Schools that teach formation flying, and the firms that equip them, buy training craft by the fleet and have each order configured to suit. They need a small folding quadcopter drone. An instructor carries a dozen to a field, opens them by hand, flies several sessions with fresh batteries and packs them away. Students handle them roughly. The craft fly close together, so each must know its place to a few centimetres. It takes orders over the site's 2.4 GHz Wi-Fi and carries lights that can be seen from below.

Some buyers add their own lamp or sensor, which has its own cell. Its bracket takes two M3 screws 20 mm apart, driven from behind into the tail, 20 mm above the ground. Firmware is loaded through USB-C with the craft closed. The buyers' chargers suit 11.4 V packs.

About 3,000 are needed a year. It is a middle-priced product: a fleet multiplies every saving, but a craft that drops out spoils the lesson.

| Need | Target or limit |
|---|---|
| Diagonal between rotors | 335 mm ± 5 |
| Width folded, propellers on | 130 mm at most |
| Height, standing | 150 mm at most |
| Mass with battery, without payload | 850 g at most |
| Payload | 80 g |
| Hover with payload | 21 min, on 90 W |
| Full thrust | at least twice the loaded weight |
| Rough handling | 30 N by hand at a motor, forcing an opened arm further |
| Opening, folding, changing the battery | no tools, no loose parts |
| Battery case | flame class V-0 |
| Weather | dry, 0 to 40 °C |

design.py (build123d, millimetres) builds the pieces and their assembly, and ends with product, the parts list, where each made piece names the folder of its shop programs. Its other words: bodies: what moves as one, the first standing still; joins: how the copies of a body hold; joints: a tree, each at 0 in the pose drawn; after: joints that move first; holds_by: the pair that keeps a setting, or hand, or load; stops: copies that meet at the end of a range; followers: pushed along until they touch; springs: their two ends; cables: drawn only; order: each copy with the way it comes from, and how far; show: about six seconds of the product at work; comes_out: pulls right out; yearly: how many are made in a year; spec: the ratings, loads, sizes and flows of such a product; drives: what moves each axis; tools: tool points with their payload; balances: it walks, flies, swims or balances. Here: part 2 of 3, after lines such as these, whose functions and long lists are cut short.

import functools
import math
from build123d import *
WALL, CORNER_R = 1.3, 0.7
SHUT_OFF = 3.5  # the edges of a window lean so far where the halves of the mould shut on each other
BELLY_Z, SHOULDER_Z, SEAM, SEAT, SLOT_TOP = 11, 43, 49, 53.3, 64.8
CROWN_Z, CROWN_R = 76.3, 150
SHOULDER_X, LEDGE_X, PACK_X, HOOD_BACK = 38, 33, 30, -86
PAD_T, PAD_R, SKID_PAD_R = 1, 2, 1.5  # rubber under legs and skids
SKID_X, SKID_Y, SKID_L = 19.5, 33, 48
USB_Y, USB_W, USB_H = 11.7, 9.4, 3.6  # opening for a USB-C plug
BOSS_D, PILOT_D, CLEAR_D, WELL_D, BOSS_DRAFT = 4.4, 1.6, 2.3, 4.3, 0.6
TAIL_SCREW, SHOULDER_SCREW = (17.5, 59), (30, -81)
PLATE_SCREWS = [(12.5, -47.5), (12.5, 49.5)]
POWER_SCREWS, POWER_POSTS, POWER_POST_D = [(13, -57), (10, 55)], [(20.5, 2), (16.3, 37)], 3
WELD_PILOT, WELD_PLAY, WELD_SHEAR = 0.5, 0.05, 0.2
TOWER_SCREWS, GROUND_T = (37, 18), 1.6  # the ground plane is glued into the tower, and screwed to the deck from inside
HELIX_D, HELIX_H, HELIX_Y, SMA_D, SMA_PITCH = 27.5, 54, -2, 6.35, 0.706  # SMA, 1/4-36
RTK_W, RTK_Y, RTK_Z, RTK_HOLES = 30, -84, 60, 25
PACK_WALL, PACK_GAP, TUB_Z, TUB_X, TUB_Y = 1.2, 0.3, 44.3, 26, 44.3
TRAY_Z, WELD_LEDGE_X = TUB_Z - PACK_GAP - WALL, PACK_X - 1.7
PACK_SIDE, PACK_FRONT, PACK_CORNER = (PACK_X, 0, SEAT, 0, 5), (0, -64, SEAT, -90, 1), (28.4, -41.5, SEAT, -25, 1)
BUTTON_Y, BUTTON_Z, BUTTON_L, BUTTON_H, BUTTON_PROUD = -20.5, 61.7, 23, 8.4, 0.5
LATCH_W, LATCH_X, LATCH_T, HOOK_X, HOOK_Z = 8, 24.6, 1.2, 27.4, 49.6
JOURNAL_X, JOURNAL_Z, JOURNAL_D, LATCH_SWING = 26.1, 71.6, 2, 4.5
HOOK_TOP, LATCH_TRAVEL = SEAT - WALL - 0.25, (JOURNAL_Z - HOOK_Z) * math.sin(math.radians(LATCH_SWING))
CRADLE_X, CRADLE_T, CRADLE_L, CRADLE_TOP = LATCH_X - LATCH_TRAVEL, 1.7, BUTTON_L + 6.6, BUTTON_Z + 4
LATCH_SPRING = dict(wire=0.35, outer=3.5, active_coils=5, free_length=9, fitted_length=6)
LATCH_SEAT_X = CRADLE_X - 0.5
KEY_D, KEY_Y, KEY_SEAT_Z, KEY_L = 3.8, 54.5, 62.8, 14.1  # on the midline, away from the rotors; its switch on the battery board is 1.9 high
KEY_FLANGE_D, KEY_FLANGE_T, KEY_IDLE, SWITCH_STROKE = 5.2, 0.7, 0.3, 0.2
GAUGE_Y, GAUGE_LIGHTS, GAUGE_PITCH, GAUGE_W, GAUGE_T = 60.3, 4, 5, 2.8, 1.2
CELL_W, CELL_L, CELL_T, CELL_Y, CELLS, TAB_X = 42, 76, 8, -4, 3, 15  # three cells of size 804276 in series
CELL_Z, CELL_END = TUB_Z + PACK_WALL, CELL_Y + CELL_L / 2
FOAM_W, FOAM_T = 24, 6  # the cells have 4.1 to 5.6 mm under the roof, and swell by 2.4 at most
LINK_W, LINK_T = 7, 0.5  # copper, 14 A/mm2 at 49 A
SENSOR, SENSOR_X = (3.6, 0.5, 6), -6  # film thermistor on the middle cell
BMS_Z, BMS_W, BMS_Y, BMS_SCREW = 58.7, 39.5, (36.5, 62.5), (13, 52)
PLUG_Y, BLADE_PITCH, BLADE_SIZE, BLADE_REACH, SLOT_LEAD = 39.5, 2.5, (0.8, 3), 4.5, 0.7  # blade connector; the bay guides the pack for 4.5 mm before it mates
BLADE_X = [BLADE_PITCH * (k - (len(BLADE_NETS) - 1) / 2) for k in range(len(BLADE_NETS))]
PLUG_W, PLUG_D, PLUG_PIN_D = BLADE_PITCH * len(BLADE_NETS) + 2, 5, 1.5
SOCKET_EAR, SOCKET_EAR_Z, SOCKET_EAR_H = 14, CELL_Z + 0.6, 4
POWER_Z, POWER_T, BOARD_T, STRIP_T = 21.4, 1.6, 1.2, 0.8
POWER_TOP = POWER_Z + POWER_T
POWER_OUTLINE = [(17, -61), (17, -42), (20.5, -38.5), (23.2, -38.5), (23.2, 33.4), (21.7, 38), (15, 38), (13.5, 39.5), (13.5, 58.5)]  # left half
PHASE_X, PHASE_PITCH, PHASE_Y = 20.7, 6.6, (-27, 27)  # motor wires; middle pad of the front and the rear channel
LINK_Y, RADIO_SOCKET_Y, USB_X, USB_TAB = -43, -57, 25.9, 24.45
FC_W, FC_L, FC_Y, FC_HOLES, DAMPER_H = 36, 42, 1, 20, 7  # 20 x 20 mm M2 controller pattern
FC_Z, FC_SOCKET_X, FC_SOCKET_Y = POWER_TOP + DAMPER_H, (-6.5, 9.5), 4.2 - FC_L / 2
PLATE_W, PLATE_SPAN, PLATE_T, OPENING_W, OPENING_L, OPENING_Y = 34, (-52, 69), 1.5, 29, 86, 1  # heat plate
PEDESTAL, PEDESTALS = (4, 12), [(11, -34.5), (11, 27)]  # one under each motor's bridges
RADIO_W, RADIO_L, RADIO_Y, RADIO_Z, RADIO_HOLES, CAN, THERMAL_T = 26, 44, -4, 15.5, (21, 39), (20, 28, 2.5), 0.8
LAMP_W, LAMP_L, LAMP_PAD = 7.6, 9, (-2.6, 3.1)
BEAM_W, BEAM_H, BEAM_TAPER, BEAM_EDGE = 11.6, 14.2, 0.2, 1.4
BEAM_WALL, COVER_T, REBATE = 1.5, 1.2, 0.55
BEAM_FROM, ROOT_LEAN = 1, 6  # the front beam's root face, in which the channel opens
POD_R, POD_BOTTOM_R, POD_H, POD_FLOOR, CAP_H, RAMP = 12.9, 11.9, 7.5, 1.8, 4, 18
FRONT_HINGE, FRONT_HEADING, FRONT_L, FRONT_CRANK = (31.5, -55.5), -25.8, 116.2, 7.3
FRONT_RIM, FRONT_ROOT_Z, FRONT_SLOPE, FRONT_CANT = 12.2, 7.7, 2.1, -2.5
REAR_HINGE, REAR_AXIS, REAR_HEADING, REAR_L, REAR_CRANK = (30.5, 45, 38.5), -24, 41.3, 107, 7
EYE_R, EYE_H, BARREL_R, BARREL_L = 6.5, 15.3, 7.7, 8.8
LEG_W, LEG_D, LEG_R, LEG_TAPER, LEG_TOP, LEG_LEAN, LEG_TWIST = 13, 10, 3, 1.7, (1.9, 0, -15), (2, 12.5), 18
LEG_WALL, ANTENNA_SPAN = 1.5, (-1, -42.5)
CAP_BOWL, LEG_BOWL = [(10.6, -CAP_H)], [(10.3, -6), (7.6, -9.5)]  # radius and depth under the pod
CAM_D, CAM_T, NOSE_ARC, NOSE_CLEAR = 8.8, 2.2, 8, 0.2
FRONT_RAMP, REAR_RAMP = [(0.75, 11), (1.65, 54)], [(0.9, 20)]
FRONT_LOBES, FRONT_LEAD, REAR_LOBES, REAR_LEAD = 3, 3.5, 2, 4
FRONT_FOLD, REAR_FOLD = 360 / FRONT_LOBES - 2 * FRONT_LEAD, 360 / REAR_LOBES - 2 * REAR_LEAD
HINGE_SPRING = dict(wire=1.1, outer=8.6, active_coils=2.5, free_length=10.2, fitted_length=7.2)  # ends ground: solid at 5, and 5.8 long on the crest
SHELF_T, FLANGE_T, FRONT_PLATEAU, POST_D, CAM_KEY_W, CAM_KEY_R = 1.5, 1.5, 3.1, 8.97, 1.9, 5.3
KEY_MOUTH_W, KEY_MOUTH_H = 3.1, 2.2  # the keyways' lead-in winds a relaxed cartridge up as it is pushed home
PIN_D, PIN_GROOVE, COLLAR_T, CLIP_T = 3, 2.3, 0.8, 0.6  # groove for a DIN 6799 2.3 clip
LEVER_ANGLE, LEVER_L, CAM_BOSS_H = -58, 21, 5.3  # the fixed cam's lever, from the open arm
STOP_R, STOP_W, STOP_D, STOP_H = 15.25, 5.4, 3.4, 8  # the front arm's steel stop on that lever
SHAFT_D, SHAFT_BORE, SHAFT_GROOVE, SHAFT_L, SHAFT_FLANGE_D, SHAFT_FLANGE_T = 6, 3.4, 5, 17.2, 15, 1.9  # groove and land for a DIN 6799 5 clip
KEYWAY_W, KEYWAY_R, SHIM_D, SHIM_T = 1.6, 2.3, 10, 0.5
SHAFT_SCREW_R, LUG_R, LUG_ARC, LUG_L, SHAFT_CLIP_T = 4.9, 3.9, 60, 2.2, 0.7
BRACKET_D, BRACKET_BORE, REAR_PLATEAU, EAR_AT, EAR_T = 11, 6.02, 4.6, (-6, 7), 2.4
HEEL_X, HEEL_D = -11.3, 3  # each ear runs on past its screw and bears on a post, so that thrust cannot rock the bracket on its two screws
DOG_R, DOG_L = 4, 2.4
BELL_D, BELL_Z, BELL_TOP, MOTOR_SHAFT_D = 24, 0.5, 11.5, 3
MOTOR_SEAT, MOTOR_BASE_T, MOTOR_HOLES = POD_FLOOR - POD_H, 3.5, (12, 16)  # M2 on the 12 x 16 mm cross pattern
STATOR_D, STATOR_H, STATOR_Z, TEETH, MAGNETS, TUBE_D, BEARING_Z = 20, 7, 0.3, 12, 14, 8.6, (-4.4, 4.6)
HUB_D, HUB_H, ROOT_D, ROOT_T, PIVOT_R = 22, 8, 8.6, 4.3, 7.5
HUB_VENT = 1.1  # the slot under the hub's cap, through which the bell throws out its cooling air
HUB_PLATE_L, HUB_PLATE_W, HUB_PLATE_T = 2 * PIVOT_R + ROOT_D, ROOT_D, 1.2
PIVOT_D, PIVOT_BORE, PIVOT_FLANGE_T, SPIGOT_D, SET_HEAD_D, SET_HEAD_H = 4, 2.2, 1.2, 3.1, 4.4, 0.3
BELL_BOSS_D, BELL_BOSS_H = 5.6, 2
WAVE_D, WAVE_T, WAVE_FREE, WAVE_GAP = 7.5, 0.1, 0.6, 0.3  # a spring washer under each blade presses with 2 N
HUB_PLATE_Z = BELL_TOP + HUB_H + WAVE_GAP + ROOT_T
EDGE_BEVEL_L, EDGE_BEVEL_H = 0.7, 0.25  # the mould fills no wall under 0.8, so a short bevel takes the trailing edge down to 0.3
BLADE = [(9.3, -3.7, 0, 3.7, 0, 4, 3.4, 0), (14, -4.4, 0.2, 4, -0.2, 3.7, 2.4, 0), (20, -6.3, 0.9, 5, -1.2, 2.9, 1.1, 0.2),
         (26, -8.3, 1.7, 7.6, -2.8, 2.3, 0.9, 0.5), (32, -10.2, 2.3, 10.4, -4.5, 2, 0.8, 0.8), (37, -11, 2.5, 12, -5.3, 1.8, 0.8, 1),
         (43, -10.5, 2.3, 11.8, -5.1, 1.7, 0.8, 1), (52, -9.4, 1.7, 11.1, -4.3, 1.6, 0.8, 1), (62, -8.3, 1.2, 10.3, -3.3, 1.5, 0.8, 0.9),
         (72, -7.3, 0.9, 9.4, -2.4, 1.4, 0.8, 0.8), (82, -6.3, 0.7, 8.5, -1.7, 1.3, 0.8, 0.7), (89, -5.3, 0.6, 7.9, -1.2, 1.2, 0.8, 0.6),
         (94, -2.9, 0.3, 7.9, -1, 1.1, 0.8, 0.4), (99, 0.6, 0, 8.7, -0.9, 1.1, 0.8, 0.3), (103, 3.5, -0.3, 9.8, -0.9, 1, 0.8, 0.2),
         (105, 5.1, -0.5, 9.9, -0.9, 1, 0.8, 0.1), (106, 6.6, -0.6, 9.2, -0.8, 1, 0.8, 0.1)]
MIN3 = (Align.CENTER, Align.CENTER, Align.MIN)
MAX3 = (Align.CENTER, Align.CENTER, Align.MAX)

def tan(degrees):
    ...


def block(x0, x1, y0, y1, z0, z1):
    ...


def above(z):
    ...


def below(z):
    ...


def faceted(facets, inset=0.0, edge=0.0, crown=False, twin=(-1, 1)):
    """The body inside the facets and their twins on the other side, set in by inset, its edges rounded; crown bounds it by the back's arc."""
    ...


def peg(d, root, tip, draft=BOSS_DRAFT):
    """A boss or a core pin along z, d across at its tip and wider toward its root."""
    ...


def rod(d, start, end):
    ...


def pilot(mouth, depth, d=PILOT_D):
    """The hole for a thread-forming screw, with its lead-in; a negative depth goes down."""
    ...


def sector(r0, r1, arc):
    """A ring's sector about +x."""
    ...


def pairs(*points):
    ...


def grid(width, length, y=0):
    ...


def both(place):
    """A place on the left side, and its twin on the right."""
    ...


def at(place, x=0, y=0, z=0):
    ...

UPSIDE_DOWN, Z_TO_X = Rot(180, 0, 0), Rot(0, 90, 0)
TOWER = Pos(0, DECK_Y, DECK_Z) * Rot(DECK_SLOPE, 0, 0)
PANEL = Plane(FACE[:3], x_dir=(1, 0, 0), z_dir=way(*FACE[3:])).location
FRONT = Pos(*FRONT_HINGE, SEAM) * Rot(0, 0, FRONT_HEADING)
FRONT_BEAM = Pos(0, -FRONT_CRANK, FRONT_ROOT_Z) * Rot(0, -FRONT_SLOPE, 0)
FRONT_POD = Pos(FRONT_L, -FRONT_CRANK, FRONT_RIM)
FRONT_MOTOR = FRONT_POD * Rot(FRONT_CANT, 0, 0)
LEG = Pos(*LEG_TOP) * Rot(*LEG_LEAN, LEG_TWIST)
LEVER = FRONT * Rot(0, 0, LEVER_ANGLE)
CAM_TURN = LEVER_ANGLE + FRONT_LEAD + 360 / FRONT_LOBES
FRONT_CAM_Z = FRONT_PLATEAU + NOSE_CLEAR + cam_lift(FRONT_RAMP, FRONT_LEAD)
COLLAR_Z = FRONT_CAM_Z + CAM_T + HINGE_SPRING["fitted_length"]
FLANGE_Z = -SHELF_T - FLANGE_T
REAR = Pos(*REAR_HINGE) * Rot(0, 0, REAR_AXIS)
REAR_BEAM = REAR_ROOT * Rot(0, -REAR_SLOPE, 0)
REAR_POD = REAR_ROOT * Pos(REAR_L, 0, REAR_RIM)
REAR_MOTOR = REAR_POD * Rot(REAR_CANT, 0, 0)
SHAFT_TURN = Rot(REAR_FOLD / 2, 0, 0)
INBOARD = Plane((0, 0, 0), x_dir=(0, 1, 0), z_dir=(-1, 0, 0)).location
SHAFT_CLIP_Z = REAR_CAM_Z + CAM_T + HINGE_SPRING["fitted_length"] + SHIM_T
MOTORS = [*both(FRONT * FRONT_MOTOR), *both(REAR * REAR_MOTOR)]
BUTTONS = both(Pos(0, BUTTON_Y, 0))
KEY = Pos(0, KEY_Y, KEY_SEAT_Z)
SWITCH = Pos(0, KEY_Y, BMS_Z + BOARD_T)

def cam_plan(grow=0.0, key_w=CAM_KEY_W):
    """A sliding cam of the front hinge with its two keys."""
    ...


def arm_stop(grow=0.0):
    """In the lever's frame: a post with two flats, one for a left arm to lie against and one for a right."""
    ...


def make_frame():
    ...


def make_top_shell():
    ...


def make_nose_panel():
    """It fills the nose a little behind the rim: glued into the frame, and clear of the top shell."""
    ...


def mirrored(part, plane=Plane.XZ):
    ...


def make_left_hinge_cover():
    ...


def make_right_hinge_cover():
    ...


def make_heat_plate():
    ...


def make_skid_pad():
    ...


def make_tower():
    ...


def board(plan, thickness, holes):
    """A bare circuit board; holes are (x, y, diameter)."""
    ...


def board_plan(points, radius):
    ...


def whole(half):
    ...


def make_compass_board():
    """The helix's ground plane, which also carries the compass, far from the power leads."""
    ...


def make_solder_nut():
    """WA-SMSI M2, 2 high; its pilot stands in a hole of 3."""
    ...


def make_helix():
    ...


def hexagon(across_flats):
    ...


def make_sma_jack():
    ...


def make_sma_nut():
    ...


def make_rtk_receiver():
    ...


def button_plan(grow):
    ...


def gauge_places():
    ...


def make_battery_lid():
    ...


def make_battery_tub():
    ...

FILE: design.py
def cradle_cheek():
    """It bears one end of a button's journal, which the lid's corner shuts in, and keeps a finger's force off the cells."""
    seat_d = JOURNAL_D + 0.2
    with BuildPart() as cheek:
        add(faceted([(0, 0.75, CELL_Z, 90, 0.5), (CRADLE_X - 0.7, 0, CELL_Z, 180, 0.5), (WELD_LEDGE_X - 0.2, 0, SEAT, 0, 0.5), (0, 0, JOURNAL_Z + 0.6, 0, 90), (0, 0, CELL_Z - 0.2, 0, -90)], twin=(1, -1)))
        add(faceted([PACK_SIDE], PACK_WALL + 0.2), mode=Mode.INTERSECT)
        with BuildSketch(Plane.XZ), Locations((JOURNAL_X - 0.05 + 2, JOURNAL_Z + 0.05 + 2)):
            RectangleRounded(seat_d + 4, seat_d + 4, seat_d / 2)
        extrude(amount=1, both=True, mode=Mode.SUBTRACT)
    return cheek.part


def spring_seat():
    """A groove in the cradle, open at the top, in which the latch spring's end comes to rest."""
    with BuildPart() as seat:
        with BuildSketch(Plane.YZ.offset(LATCH_SEAT_X)), Locations((BUTTON_Y, BUTTON_Z + 4)):
            SlotOverall(11.8, LATCH_SPRING["outer"] + 0.3, rotation=90)
        extrude(amount=1)
    return seat.part


@functools.cache
def make_battery_button():
    back = LATCH_X + LATCH_T
    with BuildPart() as lugs:  # they stop the button against the inside of the lid
        with BuildSketch(Plane.YZ.offset(LATCH_X)), Locations((0, BUTTON_Z)):
            Rectangle(BUTTON_L + 3, 4)
        extrude(amount=5)
        add(faceted([PACK_SIDE], PACK_WALL + 0.02), mode=Mode.INTERSECT)
    with BuildPart() as button:
        extrude(Pos(LATCH_X, 0, 0) * button_plan(0), 8, taper=0.5)
        add(faceted([PACK_SIDE], -BUTTON_PROUD), mode=Mode.INTERSECT)
        add(lugs.part)
        with BuildSketch(Plane.YZ.offset(PACK_X - 1)), Locations((0, BUTTON_Z + BUTTON_H / 2 - 1.4)):  # finger ridge
            SlotOverall(BUTTON_L - 2.5, 1.7)
        extrude(amount=1.5, taper=8)
        with BuildSketch(Plane.XZ):
            Polygon((LATCH_X, BUTTON_Z), (LATCH_X, HOOK_Z), (back, HOOK_Z), (HOOK_X, HOOK_TOP - 0.4), (HOOK_X, HOOK_TOP), (back, HOOK_TOP), (back, BUTTON_Z), align=None)
        extrude(amount=LATCH_W / 2, both=True)
        with BuildSketch(Plane.YZ.offset(JOURNAL_X)):  # web up to the journal
            Polygon(*whole([(BUTTON_L / 2 - 2, BUTTON_Z + BUTTON_H / 2 - 1), (BUTTON_L / 2 + 1.5, JOURNAL_Z)]), align=None)
        extrude(amount=LATCH_T / 2, both=True)
        add(rod(JOURNAL_D, *[(JOURNAL_X, side * CRADLE_L / 2, JOURNAL_Z) for side in (1, -1)]))
        depth = LATCH_SEAT_X + LATCH_SPRING["fitted_length"] - LATCH_X
        with BuildSketch(Plane.YZ.offset(LATCH_X)), Locations((0, BUTTON_Z)):
            RectangleRounded(BUTTON_L - 2.8, BUTTON_H - 2.8, 0.6)
        extrude(amount=depth, taper=1, mode=Mode.SUBTRACT)
        with BuildSketch(Plane.YZ.offset(LATCH_X + depth)), Locations((0, BUTTON_Z)):  # a tongue centres the spring
            SlotOverall(2.6, 0.8, rotation=90)
        extrude(amount=-2, taper=1)
    return button.part


def coil(spring):
    with BuildPart() as tube:
        Cylinder(spring["outer"] / 2, spring["fitted_length"], align=MIN3)
        Hole(spring["outer"] / 2 - spring["wire"])
    return tube.part


def make_latch_spring():
    return coil(LATCH_SPRING)


def make_power_key():
    """A plunger, captive by its flange; the switch pushes it back."""
    with BuildPart() as key:
        add(peg(KEY_D - 0.26, 0, KEY_L, 0.5))
        fillet(key.edges().sort_by(Axis.Z)[-1], 1.2)
        Cylinder(KEY_FLANGE_D / 2, KEY_FLANGE_T, align=MAX3)
    return key.part


def switch_knob(start, end):
    return block(-1.05, 1.05, -0.8, 0.8, start, end)


def make_power_switch():
    """Pushed from above."""
    with BuildPart() as switch:
        Box(4.2, 2.8, 1.4, align=MIN3)
        add(switch_knob(0.6 - SWITCH_STROKE, 2), mode=Mode.SUBTRACT)
    return switch.part


def make_switch_knob():
    with BuildPart() as knob:
        add(switch_knob(0.6, 1.9))
    return knob.part


def make_light_guide():
    foot = BMS_Z + BOARD_T + 1.3
    with BuildPart() as guide:
        with BuildSketch(Plane.XZ):
            with Locations(*[(x, foot) for x, _ in gauge_places()]):
                Rectangle(GAUGE_W, CROWN_Z - foot, align=(Align.CENTER, Align.MIN))
            with Locations((0, CROWN_Z - 2.7)):
                Rectangle(GAUGE_PITCH * GAUGE_LIGHTS, 2)
            with Locations((0, CROWN_Z - CROWN_R)):
                Circle(CROWN_R, mode=Mode.INTERSECT)
        extrude(amount=GAUGE_T / 2, both=True)
    return guide.part


def make_cell():
    with BuildPart() as cell:
        Box(CELL_W, CELL_L, CELL_T)
        fillet(cell.edges().filter_by(Axis.Y), 1.5)
        with Locations(*pairs((TAB_X, CELL_L / 2 + 0.2))):
            Box(7, 0.4, 4)
    return cell.part


def make_cell_link():
    with BuildPart() as link:
        Box(LINK_W, LINK_T, CELL_T + 3)
    return link.part


def make_cell_thermistor():
    with BuildPart() as sensor:
        Box(*SENSOR)
    return sensor.part


def pad(width, length, thickness, radius=PAD_R):
    with BuildPart() as sheet:
        with BuildSketch():
            RectangleRounded(width, length, radius)
        extrude(amount=thickness)
    return sheet.part


def make_cell_foam():
    return pad(FOAM_W, CELL_L - 4, FOAM_T)


def make_battery_board():
    return board(board_plan(whole([(BMS_W / 2, y) for y in BMS_Y]), 1), BOARD_T, [(x, y, 2.2) for x, y in pairs(BMS_SCREW)])


def make_battery_socket():
    """Built with its mouth at z = 0; each slot has a lead-in."""
    thick, wide = BLADE_SIZE
    with BuildPart() as socket:
        Box(PLUG_W, PLUG_D, BMS_Z - TUB_Z, align=MIN3)
        with BuildSketch(Plane.XY.offset(SOCKET_EAR_Z - TUB_Z)):
            SlotOverall(2 * SOCKET_EAR + 4, 4)
            with Locations(*pairs((SOCKET_EAR, 0))):
                Circle(0.675, mode=Mode.SUBTRACT)
        extrude(amount=SOCKET_EAR_H)
        with Locations(*[(x, 0) for x in BLADE_X]):
            Box(thick + 0.1, wide + 0.2, BLADE_REACH + 0.7, align=MIN3, mode=Mode.SUBTRACT)
        with BuildSketch(), Locations(*[(x, 0) for x in BLADE_X]):
            Rectangle(thick + 0.1 + 2 * SLOT_LEAD, wide + 0.2 + 2 * SLOT_LEAD)
        extrude(amount=SLOT_LEAD / tan(35), taper=35, mode=Mode.SUBTRACT)
    return socket.part


def make_battery_plug():
    """It stands on the power board. The bay's floor comes down over its nose, and holds its shoulder when the pack is pulled."""
    with BuildPart() as plug:
        Box(PLUG_W, PLUG_D, TUB_Z - PACK_GAP - POWER_TOP, align=MIN3)
        chamfer(plug.edges().group_by(Axis.Z)[-1], 0.5)
        Box(PLUG_W + 3, PLUG_D, TRAY_Z - 0.1 - POWER_TOP, align=MIN3)
        with Locations(*[(x, 0) for x in BLADE_X]):
            Box(*BLADE_SIZE, TUB_Z + BLADE_REACH - POWER_TOP, align=MIN3)
        chamfer(plug.edges().group_by(Axis.Z)[-1], 0.25)
    return plug.part


# ---- Electronics
def make_power_board():
    edge, corners = POWER_OUTLINE[3][0], whole(POWER_OUTLINE)
    corners[4:4] = [(edge, USB_Y - 8.5), (USB_TAB, USB_Y - 6), (USB_TAB, USB_Y + 6), (edge, USB_Y + 8.5)]  # a tab carries the socket into the wall
    holes = [(x, y, 2.2) for x, y in pairs(*POWER_SCREWS) + grid(FC_HOLES, FC_HOLES, FC_Y)] + [(x, PLUG_Y, PLUG_PIN_D) for x in BLADE_X]
    return board(board_plan(corners, 1), POWER_T, holes)


def make_flight_controller():
    return board(board_plan(whole([(FC_W / 2, -FC_L / 2), (FC_W / 2, FC_L / 2)]), 3), BOARD_T, [(x, y, 2.2) for x, y in grid(FC_HOLES, FC_HOLES)])


def make_lamp_board():
    return board(board_plan(whole([(LAMP_W / 2, -LAMP_L / 2), (LAMP_W / 2, LAMP_L / 2)]), 0.6), STRIP_T, [])


def antenna_half_width(z):
    return LEG_W / 2 - LEG_WALL + 0.3 + z * tan(LEG_TAPER)


def make_leg_antenna():
    return board(board_plan(whole([(antenna_half_width(z), z) for z in ANTENNA_SPAN[::-1]]), 0.6), STRIP_T, [])


def make_usb_socket():
    """USB-C receptacle, its mouth at x = 0."""
    with BuildPart() as socket:
        with BuildSketch(Plane.YZ), Locations((0, 1.6)):
            RectangleRounded(8.94, 3.2, 1.2)
        extrude(amount=-7.3)
        with BuildSketch(Plane.YZ), Locations((0, 1.6)):
            RectangleRounded(8.34, 2.56, 1)
            Rectangle(6.7, 0.7, mode=Mode.SUBTRACT)
        extrude(amount=-6.2, mode=Mode.SUBTRACT)
    return socket.part


def make_damper():
    with BuildPart() as damper:
        Cylinder(2.5, DAMPER_H, align=MIN3)
        Cylinder(1, 4, align=MAX3)
        with Locations((0, 0, DAMPER_H)):
            Cylinder(1, 3.5, align=MAX3, mode=Mode.SUBTRACT)
    return damper.part


def make_radio():
    with BuildPart() as radio:
        with BuildSketch():
            RectangleRounded(RADIO_W, RADIO_L, 1.5)
            with Locations(*grid(*RADIO_HOLES)):
                Circle(1.1, mode=Mode.SUBTRACT)
        extrude(amount=1)
        Box(*CAN, align=MAX3)
        with Locations((0, 2.5 - RADIO_L / 2, 1)):  # four-pin socket
            Box(6, 4.3, 2.9, align=MIN3)
        with Locations(*[(x, y, 1) for x, y in pairs((6, 2 - RADIO_L / 2))]):  # U.FL
            Cylinder(1.3, 2.2, align=MIN3)
    return radio.part


def make_thermal_pad():
    """It is 1 thick, and squeezed by a fifth."""
    return pad(CAN[0] - 1, CAN[1] - 1, THERMAL_T + 0.2)


def make_bridge_pad():
    return pad(*PEDESTAL, THERMAL_T + 0.2, 1)


def make_staking():
    """A bead of silicone round a motor's three wires, which keeps the arm's movement off their solder joints."""
    return pad(3.6, 2 * PHASE_PITCH + 4, 3, 1.6)


# ---- Arms
def beam_facets(start, length):
    """A beam along x, widest at half height; its back ramps down to the pod."""
    half = BEAM_W / 2
    return [(0, half, 0, 90 - BEAM_TAPER, 1), (0, half, 0, 90 - BEAM_TAPER, -1), (0, 0, BEAM_H / 2, 0, 90), (length - RAMP, 0, BEAM_H / 2, 0, 45),
            (length - POD_R + 2.6, 0, 0, 0, 0), (start, 0, 0, 180, ROOT_LEAN), (start, 0, 0, 180, -1)]


def beam(start, length):
    return faceted([*beam_facets(start, length), (0, 0, -20, 0, -90)], edge=BEAM_EDGE, twin=(1, -1)) & above(-BEAM_H / 2)


def beam_inside(start, end, grow, top):
    """The channel in a beam, open below."""
    return faceted([(0, BEAM_W / 2 - BEAM_WALL + grow, 0, 90 - BEAM_TAPER, 0.6), (0, 0, top, 0, 90), (0, 0, -20, 0, -90), (start, 0, 0, 180, ROOT_LEAN), (end, 0, -BEAM_H / 2, 0, 1)], edge=0 if grow else CORNER_R, twin=(1, -1))


def channel(start, length):
    return beam_inside(start, length - POD_R - 0.4, 0, BEAM_H / 2 - BEAM_WALL) & faceted([(length - RAMP, 0, BEAM_H / 2, 0, 45)], BEAM_WALL, twin=(1, -1))


def rebate(start, length):
    """The pilot and the shear step for the cover."""
    steps = ((REBATE + WELD_PLAY, WELD_PILOT), (REBATE - WELD_SHEAR, COVER_T))
    pilot_step, shear_step = (beam_inside(start, length - POD_R - 0.4, grow - BEAM_H / 2 * tan(0.6), depth - BEAM_H / 2) for grow, depth in steps)
    return pilot_step + shear_step


def wire_window():
    """In the pod's frame: the way from the channel to the motor and the cap."""
    return faceted([(0, 3.7, -POD_H, 90, SHUT_OFF), (-POD_R - 3, 0, 0, 180, 1), (-8.1, 0, -POD_H, 0, 3), (0, 0, -1.8, 0, 90), (0, 0, -20, 0, -90)], twin=(1, -1))


def wire_notch():
    """In the pod's frame: the notch in the rim, where the leads show."""
    return faceted([(0, 1.8, -3, 90, -3), (-POD_R - 1.2, 0, -3, 180, -3), (-9.5, 0, -3, 0, -3), (0, 0, 4, 0, 90), (0, 0, -3, 0, -90)], twin=(1, -1))


def pod_cup():
    """The motor's seat, with a dimple under the end of its shaft."""
    return Pos(0, 0, MOTOR_SEAT) * Solid.make_cone(POD_BOTTOM_R - 1.1, POD_R - 1.3, -MOTOR_SEAT) + peg(MOTOR_SHAFT_D + 1.5, MOTOR_SEAT, MOTOR_SEAT - 0.45, 30)


def motor_holes():
    along, across = (v / 2 for v in MOTOR_HOLES)
    return [(along, 0), (-along, 0), (0, across), (0, -across)]


def arm_body(root, hollow, pod, motor):
    """A beam with its root, the motor pod at its end, and the ways for the wires."""
    with BuildPart() as arm:
        add([root, motor * Pos(0, 0, -POD_H) * Solid.make_cone(POD_BOTTOM_R, POD_R, POD_H)])
        add([motor * pod_cup(), motor * rod(2 * POD_BOTTOM_R + 0.3, (0, 0, -POD_H), (0, 0, -POD_H - 3)), motor * rod(BELL_D + 1.1, (0, 0, 0), (0, 0, 6))], mode=Mode.SUBTRACT)
        for cut in (*hollow, pod * wire_window(), pod * wire_notch()):
            add(cut, mode=Mode.SUBTRACT)
        with Locations(*[Pos(at(motor, x, y, MOTOR_SEAT - POD_FLOOR / 2)) * Rot(pod.orientation) for x, y in motor_holes()]):
            Cylinder(CLEAR_D / 2 + 0.05, POD_FLOOR + 1, mode=Mode.SUBTRACT)
    return arm.part


FRONT_COVER_FROM, REAR_COVER_FROM = 1.4, 2


def front_channel():
    return FRONT_BEAM * (channel(-1, FRONT_L) + rebate(-1, FRONT_L)) - peg(2 * EYE_R + 0.05, EYE_H, -13)


def keyways():
    with BuildPart() as slot:
        for z, width in ((0, KEY_MOUTH_W), (KEY_MOUTH_H, CAM_KEY_W + 0.24), (FRONT_CAM_Z + CAM_T + FRONT_RAMP[-1][0], CAM_KEY_W + 0.14)):
            with BuildSketch(Plane.XY.offset(z)):
                Rectangle(2 * (CAM_KEY_R + 0.18 - z * tan(0.55)), width, rotation=CAM_TURN)
        loft(ruled=True)
    return slot.part


@functools.cache
def make_left_front_arm():
    eye = peg(2 * EYE_R - 0.2, FRONT_ROOT_Z, EYE_H, 0.75) + peg(2 * EYE_R - 0.2, FRONT_ROOT_Z, 0.1, 0.75)
    with BuildPart() as arm:
        add(arm_body(FRONT_BEAM * beam(BEAM_FROM, FRONT_L) + eye, [front_channel()], FRONT_POD, FRONT_MOTOR))
        add(peg(CAM_D + 0.05, 0, COLLAR_Z + COLLAR_T, 0.5), mode=Mode.SUBTRACT)
        add(keyways(), mode=Mode.SUBTRACT)
        Hole(PIN_D / 2 - 0.035)  # 0.03 tight on the pin, so that the arm doesn't rock
    return arm.part


def make_right_front_arm():
    return mirrored(make_left_front_arm())


def barrel_plan(play=0.0):
    """The hollow of the rear arm's barrel, round its two screw bosses."""
    with BuildSketch() as plan:
        Circle(BARREL_R - 1.4 - play)
        with Locations(*pairs((SHAFT_SCREW_R + 2, 0))):
            SlotOverall(7.8 + 2 * play, 3.8 + 2 * play, mode=Mode.SUBTRACT)
    return plan.sketch


def barrel_room():
    with BuildPart() as room:
        with BuildSketch(Plane(SHAFT_TURN * Pos(SHAFT_FLANGE_T - 1, 0, 0) * Plane.YZ.location)):
            add(barrel_plan())
        extrude(amount=BARREL_L - SHAFT_FLANGE_T + 0.4, taper=0.6)
    return room.part


def rear_channel():
    return REAR_BEAM * channel(REAR_COVER_FROM + 0.7, REAR_L)


@functools.cache
def make_left_rear_arm():
    with BuildPart() as root:
        add(REAR_BEAM * beam(-14, REAR_L))
        add(rod(2 * BARREL_R - 0.4, (0, 0, 0), (20, 0, 0)) + block(0, 200, 0.5, 200, -50, 50), mode=Mode.INTERSECT)
        add(block(-9, SHAFT_FLANGE_T, -20, 20, -20, 20), mode=Mode.SUBTRACT)
        barrel = rod(2 * BARREL_R, (SHAFT_FLANGE_T, 0, 0), (BARREL_L, 0, 0))
        add(barrel.chamfer(0.6, None, [barrel.edges().filter_by(GeomType.CIRCLE).sort_by(Axis.X)[-1]]))
    with BuildPart() as arm:
        add(arm_body(root.part, [rear_channel(), REAR_BEAM * rebate(REAR_COVER_FROM, REAR_L), barrel_room()], REAR_POD, REAR_MOTOR))
        with Locations(*[SHAFT_TURN * Pos(0, side * SHAFT_SCREW_R) * Z_TO_X for side in (1, -1)]):
            add(pilot(SHAFT_FLANGE_T, 4.8, 1.35), mode=Mode.SUBTRACT)
    return arm.part


def make_right_rear_arm():
    return mirrored(make_left_rear_arm())


def arm_cover(start, length):
    """The strip that is welded into the channel and closes it to a box."""
    end = length - POD_R - 0.5
    with BuildPart() as cover:
        with BuildSketch():
            Polygon(*[(x, side * (BEAM_W / 2 - BEAM_WALL + REBATE - x * tan(BEAM_TAPER))) for side in (1, -1) for x in (start, end)[::-side]], align=None)
        extrude(amount=COVER_T)
    return cover.part


def make_front_arm_cover():
    """It runs round the eye to the root, where the stop bears; the right arm takes it turned over."""
    with BuildPart() as cover:
        add(arm_cover(FRONT_COVER_FROM, FRONT_L))
        with Locations(((COVER_T - BEAM_H) / 2 * tan(FRONT_SLOPE), FRONT_CRANK)):
            Hole(EYE_R + 0.22, 2 * COVER_T)
    return cover.part


def make_rear_arm_cover():
    return arm_cover(REAR_COVER_FROM - 0.5, REAR_L)


def bowl(rows, inset=0.0):
    """What closes a pod from below, in the motor's frame."""
    with BuildPart() as cap:
        with BuildSketch(Plane.XZ.shift_origin((0, 0, -POD_H))) as section:
            Polygon(*whole([*rows[::-1], (POD_BOTTOM_R, 0), (POD_BOTTOM_R + 1, 3.5)]), align=None)
            if inset:
                offset(amount=-inset, kind=Kind.INTERSECTION)
            fillet([corner for corner in section.vertices() if corner.Y < -1], max(1.6 - inset, 0.5))
            Rectangle(20, 20, align=(Align.MIN, Align.MAX), mode=Mode.INTERSECT)
        revolve(axis=Axis.Z)
    return cap.part


CAP_SEAT = -POD_H - 1.2  # under the heads of the cap screws


@functools.cache
def make_pod_cap():
    with BuildPart() as bosses:
        with Locations(*motor_holes()[2:]):
            add(peg(WELL_D + 2, -POD_H - CAP_H, -POD_H))
        add(bowl(CAP_BOWL, 0.4), mode=Mode.INTERSECT)
    with BuildPart() as cap:
        add(bowl(CAP_BOWL))
        add(bowl(CAP_BOWL, 1.1), mode=Mode.SUBTRACT)
        add(bosses.part)
        with Locations(*motor_holes()[2:]):
            add([peg(WELL_D - 0.2, -POD_H - CAP_H, CAP_SEAT), rod(CLEAR_D, (0, 0, CAP_SEAT), (0, 0, -POD_H))], mode=Mode.SUBTRACT)
    return cap.part


def leg_shaft(inset, z0, z1):
    with BuildPart() as shaft:
        with BuildSketch(Plane.XY.offset(z0)):
            grow = z0 * tan(LEG_TAPER) - inset
            RectangleRounded(LEG_W + 2 * grow, LEG_D + 2 * grow, max(LEG_R + grow, 2))
        extrude(amount=z1 - z0, taper=LEG_TAPER)
    return shaft.part


def under_foot(height):
    return (FRONT * FRONT_MOTOR * LEG).inverse() * below(PAD_T + height)


def leg_room(wall=LEG_WALL):
    return LEG.inverse() * bowl(LEG_BOWL, 0.8 * wall) + (leg_shaft(wall, 5, -55) - under_foot(1.2 * wall))

def leg_wells(wall=0.0, top=CAP_SEAT):
    """Notches for the cap screws, drawn along the leg and wide enough for the screws to come in along their own axes; with a wall, their bosses."""
    with BuildPart() as wells:
        for x, y in motor_holes()[2:]:
            seat = at(LEG.inverse(), x, y, CAP_SEAT)
            with BuildSketch(Plane.XY.offset(seat.Z - 9)), Locations(Pos(seat.X, seat.Y) * Rot(0, 0, -LEG_TWIST) * Pos(0.8, math.copysign(3, y) - 0.1)):
                RectangleRounded(WELL_D + 1.9 + 2 * wall, WELL_D + 6.2 + 2 * wall, WELL_D / 2 + wall)
            extrude(amount=13, taper=0.6)
        add(LEG.inverse() * below(top), mode=Mode.INTERSECT)
    return wells.part


@functools.cache
def make_left_leg():
    """Built along its own axis, which leans toward the body."""
    back = LEG.inverse()
    with BuildPart() as leg:
        add([back * bowl(LEG_BOWL), leg_shaft(0, 5, -55) & (back * below(0.8 - POD_H + LEG_BOWL[0][1]))])
        add([under_foot(0), leg_room()], mode=Mode.SUBTRACT)
        add(leg_wells(1.25, -POD_H) & back * bowl(LEG_BOWL, 0.4))
        add(leg_wells(), mode=Mode.SUBTRACT)
        for x, y in motor_holes()[2:]:
            with Locations(at(back, x, y, CAP_SEAT + 0.6)):
                Cylinder(CLEAR_D / 2 + 0.1, 3, mode=Mode.SUBTRACT)
        with BuildSketch(Plane.XZ):  # slots for the antenna strip
            Polygon(*whole([(antenna_half_width(z) + 0.05, z) for z in (ANTENNA_SPAN[1], 5.5)]), align=None)
        extrude(amount=STRIP_T / 2 + 0.1, both=True, mode=Mode.SUBTRACT)
    return leg.part


def make_right_leg():
    return mirrored(make_left_leg())


def foot_place():
    """Where the left leg meets its pad."""
    leg = Plane(FRONT * FRONT_MOTOR * LEG)
    foot = leg.origin - leg.z_dir * (leg.origin.Z - PAD_T) / leg.z_dir.Z
    return Pos(foot.X, foot.Y, 0) * Rot(0, 0, FRONT_HEADING + LEG_TWIST)


def make_leg_pad():
    return pad(9.4, 6.6, PAD_T)


# ---- Hinges
def cam_wedges(lobes, ramp):
    """Ridges that hang from z = 0, one of them along +x: noses, or the grooves that take them. Their flanks wind about the axis, so that they meet along a line."""
    with BuildPart() as wedge:
        loft([Pos(0, 0, rise - ramp[-1][0]) * sector(1, CAM_D, NOSE_ARC + 2 * turn) for rise, turn in [(0, 0), *ramp]], ruled=True)
    return [Rot(0, 0, 360 * k / lobes) * wedge.part for k in range(lobes)]


def sliding_cam(plan, bore, lobes, ramp, inner_r):
    (rise, turn), high = ramp[0], ramp[-1][0] + NOSE_CLEAR
    with BuildPart() as cam:
        add(cam_wedges(lobes, [(high, turn * high / rise)]))
        Cylinder(CAM_D / 2 - 0.05, 4 * high, mode=Mode.INTERSECT)
        Hole(inner_r)
        extrude(plan, CAM_T)
        extrude(bore, CAM_T, mode=Mode.SUBTRACT)
    return cam.part


def disc(d, keyed=False):
    """Keyed, it has the two keyways of the pivot shaft."""
    with BuildSketch() as plan:
        Circle(d / 2)
        if keyed:
            with Locations((0, KEYWAY_R + 1.06), (0, -KEYWAY_R - 1.06)):
                Rectangle(KEYWAY_W - 0.1, 2, mode=Mode.SUBTRACT)
    return plan.sketch


def make_front_sliding_cam():
    return sliding_cam(cam_plan(), disc(PIN_D + 0.1), FRONT_LOBES, FRONT_RAMP, 2.4)


def make_rear_sliding_cam():
    return sliding_cam(disc(CAM_D), disc(SHAFT_D + 0.08, True), REAR_LOBES, REAR_RAMP, SHAFT_D / 2 + 0.1)


def make_front_fixed_cam():
    """Its lever lies along +x under the shelf, and carries the arm's stop, so that a push on the open arm is taken in steel."""
    waist = (STOP_R + STOP_D - 0.3, STOP_W / 2 + 0.1)
    with BuildPart() as cam:
        with BuildSketch(Plane.XY.offset(FLANGE_Z)):
            Circle(CAM_D / 2 + 0.4)
            half = [(0, 4.4), waist, (LEVER_L, 2.2)]
            Polygon(*[(x, -y) for x, y in half], *half[::-1], align=None)
            with Locations((LEVER_L, 0)):
                Circle(2.3)
                Circle(1.1, mode=Mode.SUBTRACT)
        extrude(amount=FLANGE_T)
        add([peg(POST_D, -SHELF_T, FRONT_PLATEAU, 0.5), arm_stop()])
        with Locations((0, 0, FRONT_PLATEAU)):
            add(cam_wedges(FRONT_LOBES, FRONT_RAMP), mode=Mode.SUBTRACT)
        Hole(PIN_D / 2 + 0.05)
    return cam.part


PIN_GROOVE_Z = FLANGE_Z - CLIP_T - 0.05
PIN_PROFILE = [(PIN_D / 2 - 0.3, PIN_GROOVE_Z - 0.9), (PIN_D / 2 - 0.02, PIN_GROOVE_Z - 0.6), (PIN_D / 2 - 0.02, PIN_GROOVE_Z), (PIN_GROOVE / 2, PIN_GROOVE_Z),
               (PIN_GROOVE / 2, FLANGE_Z + 0.05), (PIN_D / 2 - 0.02, FLANGE_Z + 0.05), (PIN_D / 2 - 0.02, COLLAR_Z), (HINGE_SPRING["outer"] / 2, COLLAR_Z),
               (HINGE_SPRING["outer"] / 2, COLLAR_Z + COLLAR_T), (PIN_D / 2 - 0.02, COLLAR_Z + COLLAR_T), (PIN_D / 2 - 0.02, EYE_H + 2.4), (PIN_D / 2 - 0.3, EYE_H + 2.7)]


def make_hinge_pin():
    with BuildPart() as pin:
        with BuildSketch(Plane.XZ):
            Polygon((0, PIN_PROFILE[0][1]), *PIN_PROFILE, (0, PIN_PROFILE[-1][1]), align=None)
        revolve(axis=Axis.Z)
    return pin.part


def make_hinge_spring():
    return coil(HINGE_SPRING)


def make_shaft_washer():
    with BuildPart() as washer:
        Cylinder(SHIM_D / 2, SHIM_T, align=MIN3)
        Hole(SHAFT_D / 2 + 0.05)
    return washer.part


def make_pivot_shaft():
    """Built along z, which points into the body; hollow for the wires. Its lug stands at +y."""
    with BuildPart() as shaft:
        add(peg(SHAFT_FLANGE_D, -0.02, -SHAFT_FLANGE_T, 0.5))
        with Locations((0, 0, -0.02)):
            Cylinder(SHAFT_D / 2 - 0.02, SHAFT_L, align=MIN3)
        chamfer(shaft.edges().group_by(Axis.Z)[-1], 0.3)
        extrude(Pos(0, 0, -0.02) * Rot(0, 0, 90) * sector(LUG_R + 0.1, BRACKET_D / 2 - 0.05, LUG_ARC), LUG_L, dir=(0, 0, 1))
        with Locations(*[(0, side * (KEYWAY_R + 1), REAR_PLATEAU - 0.2) for side in (1, -1)]):
            Box(KEYWAY_W, 2, SHAFT_L, align=MIN3, mode=Mode.SUBTRACT)
        with BuildSketch(Plane.XY.offset(SHAFT_CLIP_Z - 0.05)):
            Circle(SHAFT_D)
            Circle(SHAFT_GROOVE / 2 - 0.01, mode=Mode.SUBTRACT)
        extrude(amount=SHAFT_CLIP_T + 0.05, mode=Mode.SUBTRACT)
        add([peg(SHAFT_BORE, -SHAFT_FLANGE_T, SHAFT_L, 0.3), peg(SHAFT_BORE, -SHAFT_FLANGE_T, 0.7 - SHAFT_FLANGE_T, 45), peg(SHAFT_BORE, SHAFT_L, SHAFT_L - 0.25, 45)], mode=Mode.SUBTRACT)
        # two dogs centre the arm's barrel, and take its torque on the flanks of its bosses
        with BuildSketch(Plane.XY.offset(-SHAFT_FLANGE_T)):
            add(barrel_plan(0.07))
            Circle(DOG_R, mode=Mode.SUBTRACT)
        extrude(amount=-DOG_L, taper=1)
        with Locations(*[(x, y, -0.02) for x, y in pairs((SHAFT_SCREW_R, 0))]):
            CounterSinkHole(0.95, 1.75, counter_sink_angle=90)
    return shaft.part


def pivot_bracket(bore):
    """Built on the hinge's axis, +x outward."""
    (x, y), half, end = EAR_AT, CAM_D / 2 + 0.35, HEEL_X - HEEL_D / 2
    with BuildPart() as bracket:
        with BuildSketch(Plane.XY.offset(-EAR_T / 2)):
            Polygon((-2.2, half), (-2.2, BRACKET_D / 2), (x + 1, y + 2.25), (end, y + 2.25), (end, half), align=None)
            with Locations((x, y)):
                Circle(1.1, mode=Mode.SUBTRACT)
            mirror(about=Plane.XZ)
        extrude(amount=EAR_T)
        add(rod(BRACKET_D, (0, 0, 0), (-REAR_PLATEAU, 0, 0)))
        # a flat under each ear lets the barrel slide in between the bosses
        flat = block(-REAR_PLATEAU, -2.2, half, y, -BRACKET_D, -EAR_T / 2)
        add([flat, flat.mirror(Plane.XZ)], mode=Mode.SUBTRACT)
        add([INBOARD * Pos(0, 0, REAR_PLATEAU) * Rot(0, 0, 90) * wedge for wedge in cam_wedges(REAR_LOBES, REAR_RAMP)], mode=Mode.SUBTRACT)
        add([rod(bore, (0, 0, 0), (-REAR_PLATEAU, 0, 0)), INBOARD * peg(SHAFT_D - 0.2, 0, 0.4, 45)], mode=Mode.SUBTRACT)
        # the shaft's lug runs in this recess, whose ends are the arm's stops
        extrude(INBOARD * Rot(0, 0, 90) * sector(LUG_R, BRACKET_D, REAR_FOLD + LUG_ARC + 0.2), LUG_L + 0.2, dir=(-1, 0, 0), mode=Mode.SUBTRACT)
    return bracket.part


def make_pivot_bracket():
    return pivot_bracket(BRACKET_BORE)


# ---- Motor: a bought outrunner of size 2007, 12 slots and 14 poles
def make_motor_base():
    with BuildPart() as base:
        with BuildSketch(Plane.XY.offset(MOTOR_SEAT)):
            Circle(8.2)
            SlotOverall(MOTOR_HOLES[1] + 4.4, 5, rotation=90)
            with Locations(*motor_holes()):
                Circle(1, mode=Mode.SUBTRACT)
        extrude(amount=MOTOR_BASE_T)
        add(rod(TUBE_D, (0, 0, MOTOR_SEAT), (0, 0, BEARING_Z[1] + 3)))
        Hole(3.1)
        add([rod(7, (0, 0, MOTOR_SEAT), (0, 0, BEARING_Z[0] + 3)), rod(7, (0, 0, BEARING_Z[1]), (0, 0, BELL_TOP))], mode=Mode.SUBTRACT)
    return base.part


def make_motor_stator():
    with BuildPart() as stator:
        with BuildSketch(Plane.XY.offset(STATOR_Z)):
            Circle(TUBE_D / 2 + 1.2)
            with PolarLocations(7.2, TEETH):
                Rectangle(4.4, 1.4)
            with PolarLocations(0, TEETH):
                add(sector(STATOR_D / 2 - 0.8, STATOR_D / 2, 23))
            Circle(TUBE_D / 2, mode=Mode.SUBTRACT)
        extrude(amount=STATOR_H)
    return stator.part


def make_motor_windings():
    with BuildPart() as windings:
        with BuildSketch(Plane.XY.offset(STATOR_Z - 0.9)), PolarLocations(7.35, TEETH):
            Rectangle(3.3, 2.8)
        extrude(amount=STATOR_H + 1.7)
        with BuildSketch(Plane.XY.offset(STATOR_Z)), PolarLocations(7.35, TEETH):
            Rectangle(4, 1.4)
        extrude(amount=STATOR_H, mode=Mode.SUBTRACT)
        with BuildSketch(Plane.XY.offset(STATOR_Z - 0.9)):
            Circle(7.5)
            Circle(6.2, mode=Mode.SUBTRACT)
        extrude(amount=-0.7)
    return windings.part


def make_motor_bell():
    r, roof = BELL_D / 2, BELL_TOP - 3
    with BuildPart() as bell:
        with BuildSketch(Plane.XZ):
            Polygon((r - 0.7, BELL_Z), (r, BELL_Z), (r, 8), (r - 0.25, 8.25), (r, 8.5), (r, BELL_TOP - 0.8), (r - 0.8, BELL_TOP), (MOTOR_SHAFT_D / 2, BELL_TOP),
                    (MOTOR_SHAFT_D / 2, BEARING_Z[1] + 3), (2.1, BEARING_Z[1] + 3), (3, roof), (r - 0.7, roof), align=None)
        revolve(axis=Axis.Z)
        with BuildSketch(Plane.XY.offset(BELL_Z)), PolarLocations(0, MAGNETS):
            add(sector(STATOR_D / 2 + 0.2, r - 0.6, 20))
        extrude(amount=STATOR_H)
        with BuildSketch(Plane.XY.offset(roof)), Locations(*[Rot(0, 0, a) for a in (58, 122, 238, 302)]):
            add(sector(4.5, 9.8, 48))
        extrude(amount=3, mode=Mode.SUBTRACT)
        with Locations(*[(x, y, BELL_TOP + BELL_BOSS_H) for x, y in pairs((PIVOT_R, 0))]):
            Cylinder(BELL_BOSS_D / 2, BELL_BOSS_H, align=MAX3)
            Hole(1, BELL_TOP + BELL_BOSS_H - roof)  # M2
    return bell.part


def make_motor_shaft():
    with BuildPart() as shaft:
        add(rod(MOTOR_SHAFT_D, (0, 0, MOTOR_SEAT + 0.1), (0, 0, HUB_PLATE_Z + HUB_PLATE_T + 0.9)))
        chamfer(shaft.edges().sort_by(Axis.Z)[-1], 0.5)
        add(rod(4, (0, 0, BEARING_Z[0] - CLIP_T), (0, 0, BEARING_Z[0])) - rod(PIN_GROOVE, (0, 0, -9), (0, 0, 0)), mode=Mode.SUBTRACT)
    return shaft.part


def make_motor_bearing():
    """683: 3 x 7 x 3, shielded."""
    with BuildPart() as bearing:
        Cylinder(3.5, 3, align=MIN3)
        Hole(1.5)
        with BuildSketch(Plane.XY, Plane.XY.offset(3)):
            Circle(3)
            Circle(2.15, mode=Mode.SUBTRACT)
        extrude(amount=0.3, both=True, mode=Mode.SUBTRACT)
    return bearing.part


def e_clip(groove, outside, thickness):
    """DIN 6799, open toward +y."""
    with BuildPart() as clip:
        with BuildSketch():
            Circle(outside / 2)
            Circle(groove / 2, mode=Mode.SUBTRACT)
            Rectangle(groove * 0.85, outside, align=(Align.CENTER, Align.MIN), mode=Mode.SUBTRACT)
        extrude(amount=thickness)
    return clip.part


# ---- Propeller
def hub_slot(grow=0.0):
    """Room under the hub for the bell's bosses and the pivots' flanges, with two cores beside the shaft."""
    with BuildPart() as slot:
        with BuildSketch():
            SlotOverall(2 * (PIVOT_R + grow) + BELL_BOSS_D + 0.3, BELL_BOSS_D + 0.3 + 2 * grow)
        extrude(amount=BELL_BOSS_H + PIVOT_FLANGE_T + grow, taper=1)
        with BuildSketch(), Locations(*pairs((PIVOT_R / 2 - 0.2, 0))):
            RectangleRounded(1.8 + 2 * grow, 4.8 + 2 * grow, 0.5)
        extrude(amount=HUB_H - 1.5 + grow, taper=1)
    return slot.part


def make_hub():
    """It rests on the pivots' flanges, just clear of the bell."""
    with BuildPart() as hub:
        with BuildSketch(Plane.XZ):
            Polygon((0, HUB_VENT), (HUB_D / 2, HUB_VENT), (HUB_D / 2 - 0.05, 2), (HUB_D / 2 - 0.7, 2.6), (4, 3.4), (0, 3.4), align=None)
        revolve(axis=Axis.Z)
        with BuildSketch(Plane.XY.offset(HUB_VENT)) as bar:
            SlotOverall(2 * PIVOT_R + ROOT_D, ROOT_D + 0.4)
        extrude(amount=HUB_H - HUB_VENT, taper=1.5)
        extrude(bar.sketch, 0.15 - HUB_VENT, taper=1.5)
        add(peg(5.4, HUB_H, HUB_PLATE_Z - BELL_TOP, 1))
        add([hub_slot(), peg(MOTOR_SHAFT_D + 0.1, 0, HUB_PLATE_Z - BELL_TOP)], mode=Mode.SUBTRACT)
        with Locations(*pairs((PIVOT_R, 0))):
            Hole(PIVOT_D / 2 - 0.04)  # 0.04 tight on the pivot
    return hub.part


def blade_section(r, y0, z0, y1, z1, thick, land, camber):
    """A cambered aerofoil across the blade, with a round nose; its tail is bevelled on both sides."""
    tail = 1 - EDGE_BEVEL_L / (y1 - y0)
    halves = [(0, 0), (0.03, 0.26 * thick), (0.12, 0.44 * thick), (0.3, thick / 2), (0.65, 0.35 * thick + 0.15 * land), (tail, land / 2), (1, land / 2 - EDGE_BEVEL_H)]
    steps = [math.sqrt(s) for s, _ in halves[:-1]]
    upper, lower = ([Vector(r - PIVOT_R, y0 + (y1 - y0) * s, z0 + (z1 - z0) * s + 4 * camber * s * (1 - s) + side * half) for s, half in halves] for side in (1, -1))
    return Face(Wire([Edge.make_spline(upper[:-1], parameters=steps), *Wire.make_polygon([*upper[-2:], *lower[:-3:-1]], close=False).edges(), Edge.make_spline(lower[:-1], parameters=steps)]))


@functools.cache
def make_clockwise_blade():
    with BuildPart() as blade:
        loft([blade_section(*row) for row in BLADE])
        Cylinder(ROOT_D / 2, ROOT_T)
        Hole(PIVOT_D / 2 + 0.06)
    return blade.part


def make_anticlockwise_blade():
    return mirrored(make_clockwise_blade())


def make_hub_plate():
    with BuildPart() as plate:
        with BuildSketch():
            SlotOverall(HUB_PLATE_L, HUB_PLATE_W)
            with Locations((0, 0), *pairs((PIVOT_R, 0))):
                Circle(SPIGOT_D / 2, mode=Mode.SUBTRACT)
        extrude(amount=HUB_PLATE_T)
    return plate.part


PIVOT_SHOULDER = HUB_PLATE_Z - BELL_TOP - BELL_BOSS_H


def pivot_shank():
    """Radius and height, from the flange's seat up to the shoulder under the plate."""
    return [(BELL_BOSS_D / 2, 0), (BELL_BOSS_D / 2, PIVOT_FLANGE_T), (PIVOT_D / 2 - 0.02, PIVOT_FLANGE_T), (PIVOT_D / 2 - 0.02, PIVOT_SHOULDER)]


def hollow_pivot(profile):
    with BuildPart() as pivot:
        with BuildSketch(Plane.XZ):
            Polygon((PIVOT_BORE / 2, 0), *profile, (PIVOT_BORE / 2, profile[-1][1]), align=None)
        revolve(axis=Axis.Z)
    return pivot.part


def make_blade_pivot():
    """A hollow shoulder rivet, as set: its spigot fills the plate's hole."""
    top = PIVOT_SHOULDER + HUB_PLATE_T
    return hollow_pivot([*pivot_shank(), (SPIGOT_D / 2, PIVOT_SHOULDER), (SPIGOT_D / 2, top), (SET_HEAD_D / 2, top), (SET_HEAD_D / 2, top + SET_HEAD_H)])


def make_blade_washer():
    """A curved spring washer, as high as it is when free."""
    with BuildPart() as washer:
        with BuildSketch(Plane.XZ):
            with BuildLine():
                for z in (0, WAVE_T):
                    ThreePointArc((-WAVE_D / 2, z + WAVE_FREE - WAVE_T), (0, z), (WAVE_D / 2, z + WAVE_FREE - WAVE_T))
                for x in (-WAVE_D / 2, WAVE_D / 2):
                    Line((x, WAVE_FREE - WAVE_T), (x, WAVE_FREE))
            make_face()
        extrude(amount=WAVE_D, both=True)
        Cylinder(WAVE_D / 2 - 0.01, 2, mode=Mode.INTERSECT)
        Hole(PIVOT_D / 2 + 0.05)
    return washer.part


# ---- Standard screws and nuts
def cross_recess(top, size):
    with BuildPart() as recess, Locations((0, 0, top)):
        Box(size, size / 4, size / 2.4, align=MAX3)
        Box(size / 4, size, size / 2.4, align=MAX3)
    return recess.part


def tapping_screw(length):
    with BuildPart() as screw:
        with BuildSketch(Plane.XZ):
            Polygon((0, -length), (0.2, -length), (1, 1.6 - length), (1, 0), (1.9, 0), (1.9, 0.96), (1.3, 1.66), (0, 1.66), align=None)
        revolve(axis=Axis.Z)
        add(cross_recess(1.66, 2), mode=Mode.SUBTRACT)
    return screw.part


def countersunk_screw(d, length):
    with BuildPart() as screw:
        with BuildSketch(Plane.XZ):
            Polygon((0, -length), (d / 4, -length), (d / 2, 0.8 - length), (d / 2, -d / 2), (d, 0), (0, 0), align=None)
        revolve(axis=Axis.Z)
        add(cross_recess(0, d), mode=Mode.SUBTRACT)
    return screw.part


def cap_screw(length):
    """ISO 4762 M2."""
    with BuildPart() as screw:
        Cylinder(1.9, 2, align=MIN3)
        Cylinder(1, length, align=MAX3)
        extrude(Pos(0, 0, 2) * hexagon(1.5), -1.1, mode=Mode.SUBTRACT)
    return screw.part


def pan_screw(length):
    """ISO 7045 M2."""
    with BuildPart() as screw:
        with BuildSketch(Plane.XZ):
            Polygon((0, -length), (0.75, -length), (1, 0.25 - length), (1, 0), (2, 0), (2, 0.7), (1.2, 1.6), (0, 1.6), align=None)
        revolve(axis=Axis.Z)
        add(cross_recess(1.6, 2), mode=Mode.SUBTRACT)
    return screw.part


def hex_nut():
    """ISO 4032 M2."""
    with BuildPart() as nut:
        extrude(hexagon(4), 1.6)
        Hole(1)
    return nut.part


# ---- Assembly
FRONTS, REARS = both(FRONT), both(REAR)
SHAFTS = [place * INBOARD for place in both(REAR * SHAFT_TURN)]
LEGS = both(FRONT * FRONT_MOTOR * LEG)
CELL_PLACES = [Pos(0, CELL_Y, CELL_Z + CELL_T * (k + 0.5)) for k in range(CELLS)]
BLADE_Z = HUB_PLATE_Z - ROOT_T / 2 - 0.01
HELIX = TOWER * Pos(0, HELIX_Y, 0)
LAMP = Pos(0, 0, -POD_H) * UPSIDE_DOWN

if __name__ == "__main__":
    screw_5, screw_6, screw_8 = (tapping_screw(length) for length in (5, 6, 8))
    m2_4, m2_5, m2_6 = (cap_screw(length) for length in (4, 5, 6))
    m2_nut, small_clip = hex_nut(), e_clip(PIN_GROOVE, 6, CLIP_T)
    assembly = Compound(children=[
        Location() * make_frame(),  # Frame-1
        Location() * make_top_shell(),  # Top shell-1
        PANEL * make_nose_panel(),  # Nose panel-1
        Location() * make_left_hinge_cover(),  # Left hinge cover-1
        Location() * make_right_hinge_cover(),  # Right hinge cover-1
        *[Pos(x, y, SEAM - SHELF_T - 1.2) * UPSIDE_DOWN * screw_8 for x, y in pairs(SHOULDER_SCREW)],  # Shoulder screw
        *[Pos(x, y, SEAM + WALL) * screw_6 for x, y in pairs(TAIL_SCREW)],  # Tail screw
        *[Pos(x, y) * make_skid_pad() for x, y in pairs((SKID_X, SKID_Y))],  # Skid pad
        Pos(0, 0, BELLY_Z) * make_heat_plate(),  # Heat plate-1
        *[Pos(x, y, BELLY_Z - PLATE_T) * UPSIDE_DOWN * screw_6 for x, y in pairs(*PLATE_SCREWS)],  # Plate screw
        Pos(0, RADIO_Y, RADIO_Z - CAN[2] - THERMAL_T) * make_thermal_pad(),  # Thermal pad-1
        *[Pos(x, y, POWER_Z - THERMAL_T) * make_bridge_pad() for x, y in pairs(*PEDESTALS)],  # Bridge pad
        Pos(0, RADIO_Y, RADIO_Z) * make_radio(),  # Radio-1
        *[Pos(x, y, RADIO_Z + 1) * m2_4 for x, y in grid(*RADIO_HOLES, RADIO_Y)],  # Radio screw
        Pos(0, 0, POWER_Z) * make_power_board(),  # Power board-1
        Pos(USB_X, USB_Y, POWER_TOP) * make_usb_socket(),  # USB socket-1
        *[Pos(x, y, POWER_TOP) * make_staking() for x, y in pairs(*((PHASE_X + 0.4, y) for y in PHASE_Y))],  # Staking
        *[Pos(x, y, POWER_TOP) * screw_6 for x, y in pairs(*POWER_SCREWS)],  # Board screw
        *[Pos(x, y, POWER_TOP) * make_damper() for x, y in grid(FC_HOLES, FC_HOLES, FC_Y)],  # Damper
        *[Pos(x, y, POWER_Z) * UPSIDE_DOWN * m2_nut for x, y in grid(FC_HOLES, FC_HOLES, FC_Y)],  # Damper nut
        Pos(0, FC_Y, FC_Z) * make_flight_controller(),  # Flight controller-1
        *[Pos(x, y, FC_Z + BOARD_T) * m2_4 for x, y in grid(FC_HOLES, FC_HOLES, FC_Y)],  # Controller screw
        Pos(0, PLUG_Y, POWER_TOP) * make_battery_plug(),  # Battery plug-1
        TOWER * make_tower(),  # Tower-1
        TOWER * make_compass_board(),  # Compass board-1
        HELIX * make_sma_jack(),  # SMA jack-1
        HELIX * Pos(0, 0, GROUND_T) * make_sma_nut(),  # SMA nut-1
        HELIX * Pos(0, 0, GROUND_T + 1.8) * make_helix(),  # Helix antenna-1
        *[TOWER * Pos(x, y, -WALL) * UPSIDE_DOWN * m2_5 for x, y in grid(*TOWER_SCREWS)],  # Tower screw
        *[TOWER * Pos(x, y, GROUND_T) * make_solder_nut() for x, y in grid(*TOWER_SCREWS)],  # Tower nut
        Pos(0, RTK_Y, RTK_Z) * make_rtk_receiver(),  # RTK receiver-1
        *[Pos(x, y, RTK_Z) * UPSIDE_DOWN * screw_6 for x, y in grid(RTK_HOLES, RTK_HOLES, RTK_Y)],  # Receiver screw
        Location() * make_battery_lid(),  # Battery lid-1
        Location() * make_battery_tub(),  # Battery tub-1
        *[place * make_battery_button() for place in BUTTONS],  # Battery button
        *[place * Pos(LATCH_SEAT_X, 0, BUTTON_Z) * Z_TO_X * make_latch_spring() for place in BUTTONS],  # Latch spring
        *[place * make_cell() for place in CELL_PLACES],  # Cell
        *[Pos(side * TAB_X, CELL_END + 0.4 + LINK_T / 2, CELL_Z + CELL_T * k) * make_cell_link() for side, k in ((-1, 1), (1, 2))],  # Cell link
        CELL_PLACES[1] * Pos(SENSOR_X, (CELL_L + SENSOR[1]) / 2) * make_cell_thermistor(),  # Cell thermistor-1
        Pos(0, CELL_Y, CELL_Z + CELLS * CELL_T) * make_cell_foam(),  # Cell foam-1
        Pos(0, 0, BMS_Z) * make_battery_board(),  # Battery board-1
        Pos(0, PLUG_Y, TUB_Z) * make_battery_socket(),  # Battery socket-1
        *[Pos(x, y, TUB_Z + 0.1) * UPSIDE_DOWN * countersunk_screw(1.7, 5) for x, y in pairs((SOCKET_EAR, PLUG_Y))],  # Socket screw
        *[Pos(x, y, BMS_Z + BOARD_T) * screw_5 for x, y in pairs(BMS_SCREW)],  # Battery screw
        KEY * make_power_key(),  # Power key-1
        SWITCH * make_power_switch(),  # Power switch-1
        SWITCH * make_switch_knob(),  # Switch knob-1
        Pos(0, GAUGE_Y) * make_light_guide(),  # Light guide-1
        FRONTS[0] * make_left_front_arm(),  # Left front arm-1
        FRONTS[1] * make_right_front_arm(),  # Right front arm-1
        REARS[0] * make_left_rear_arm(),  # Left rear arm-1
        REARS[1] * make_right_rear_arm(),  # Right rear arm-1
        *[place * turn * make_front_arm_cover() for place, turn in zip(both(FRONT * FRONT_BEAM * Pos(0, 0, -BEAM_H / 2)), (Location(), Pos(0, 0, COVER_T) * UPSIDE_DOWN))],  # Front arm cover
        *[place * make_rear_arm_cover() for place in both(REAR * REAR_BEAM * Pos(0, 0, -BEAM_H / 2))],  # Rear arm cover
        LEGS[0] * make_left_leg(),  # Left leg-1
        LEGS[1] * make_right_leg(),  # Right leg-1
        *[place * Rot(90, 0, 0) * Pos(0, 0, -STRIP_T / 2) * make_leg_antenna() for place in LEGS],  # Leg antenna
        *[place * make_leg_pad() for place in both(foot_place())],  # Leg pad
        *[place * make_pod_cap() for place in MOTORS[2:]],  # Pod cap
        *[place * LAMP * make_lamp_board() for place in MOTORS],  # Lamp board
        *[place * make_front_fixed_cam() for place in both(LEVER)],  # Front fixed cam
        *[place * make_front_sliding_cam() for place in both(FRONT * Pos(0, 0, FRONT_CAM_Z) * Rot(0, 0, CAM_TURN))],  # Front sliding cam
        *[place * make_hinge_pin() for place in FRONTS],  # Hinge pin
        *[place * Pos(0, 0, FLANGE_Z - CLIP_T) * small_clip for place in FRONTS],  # Pin clip
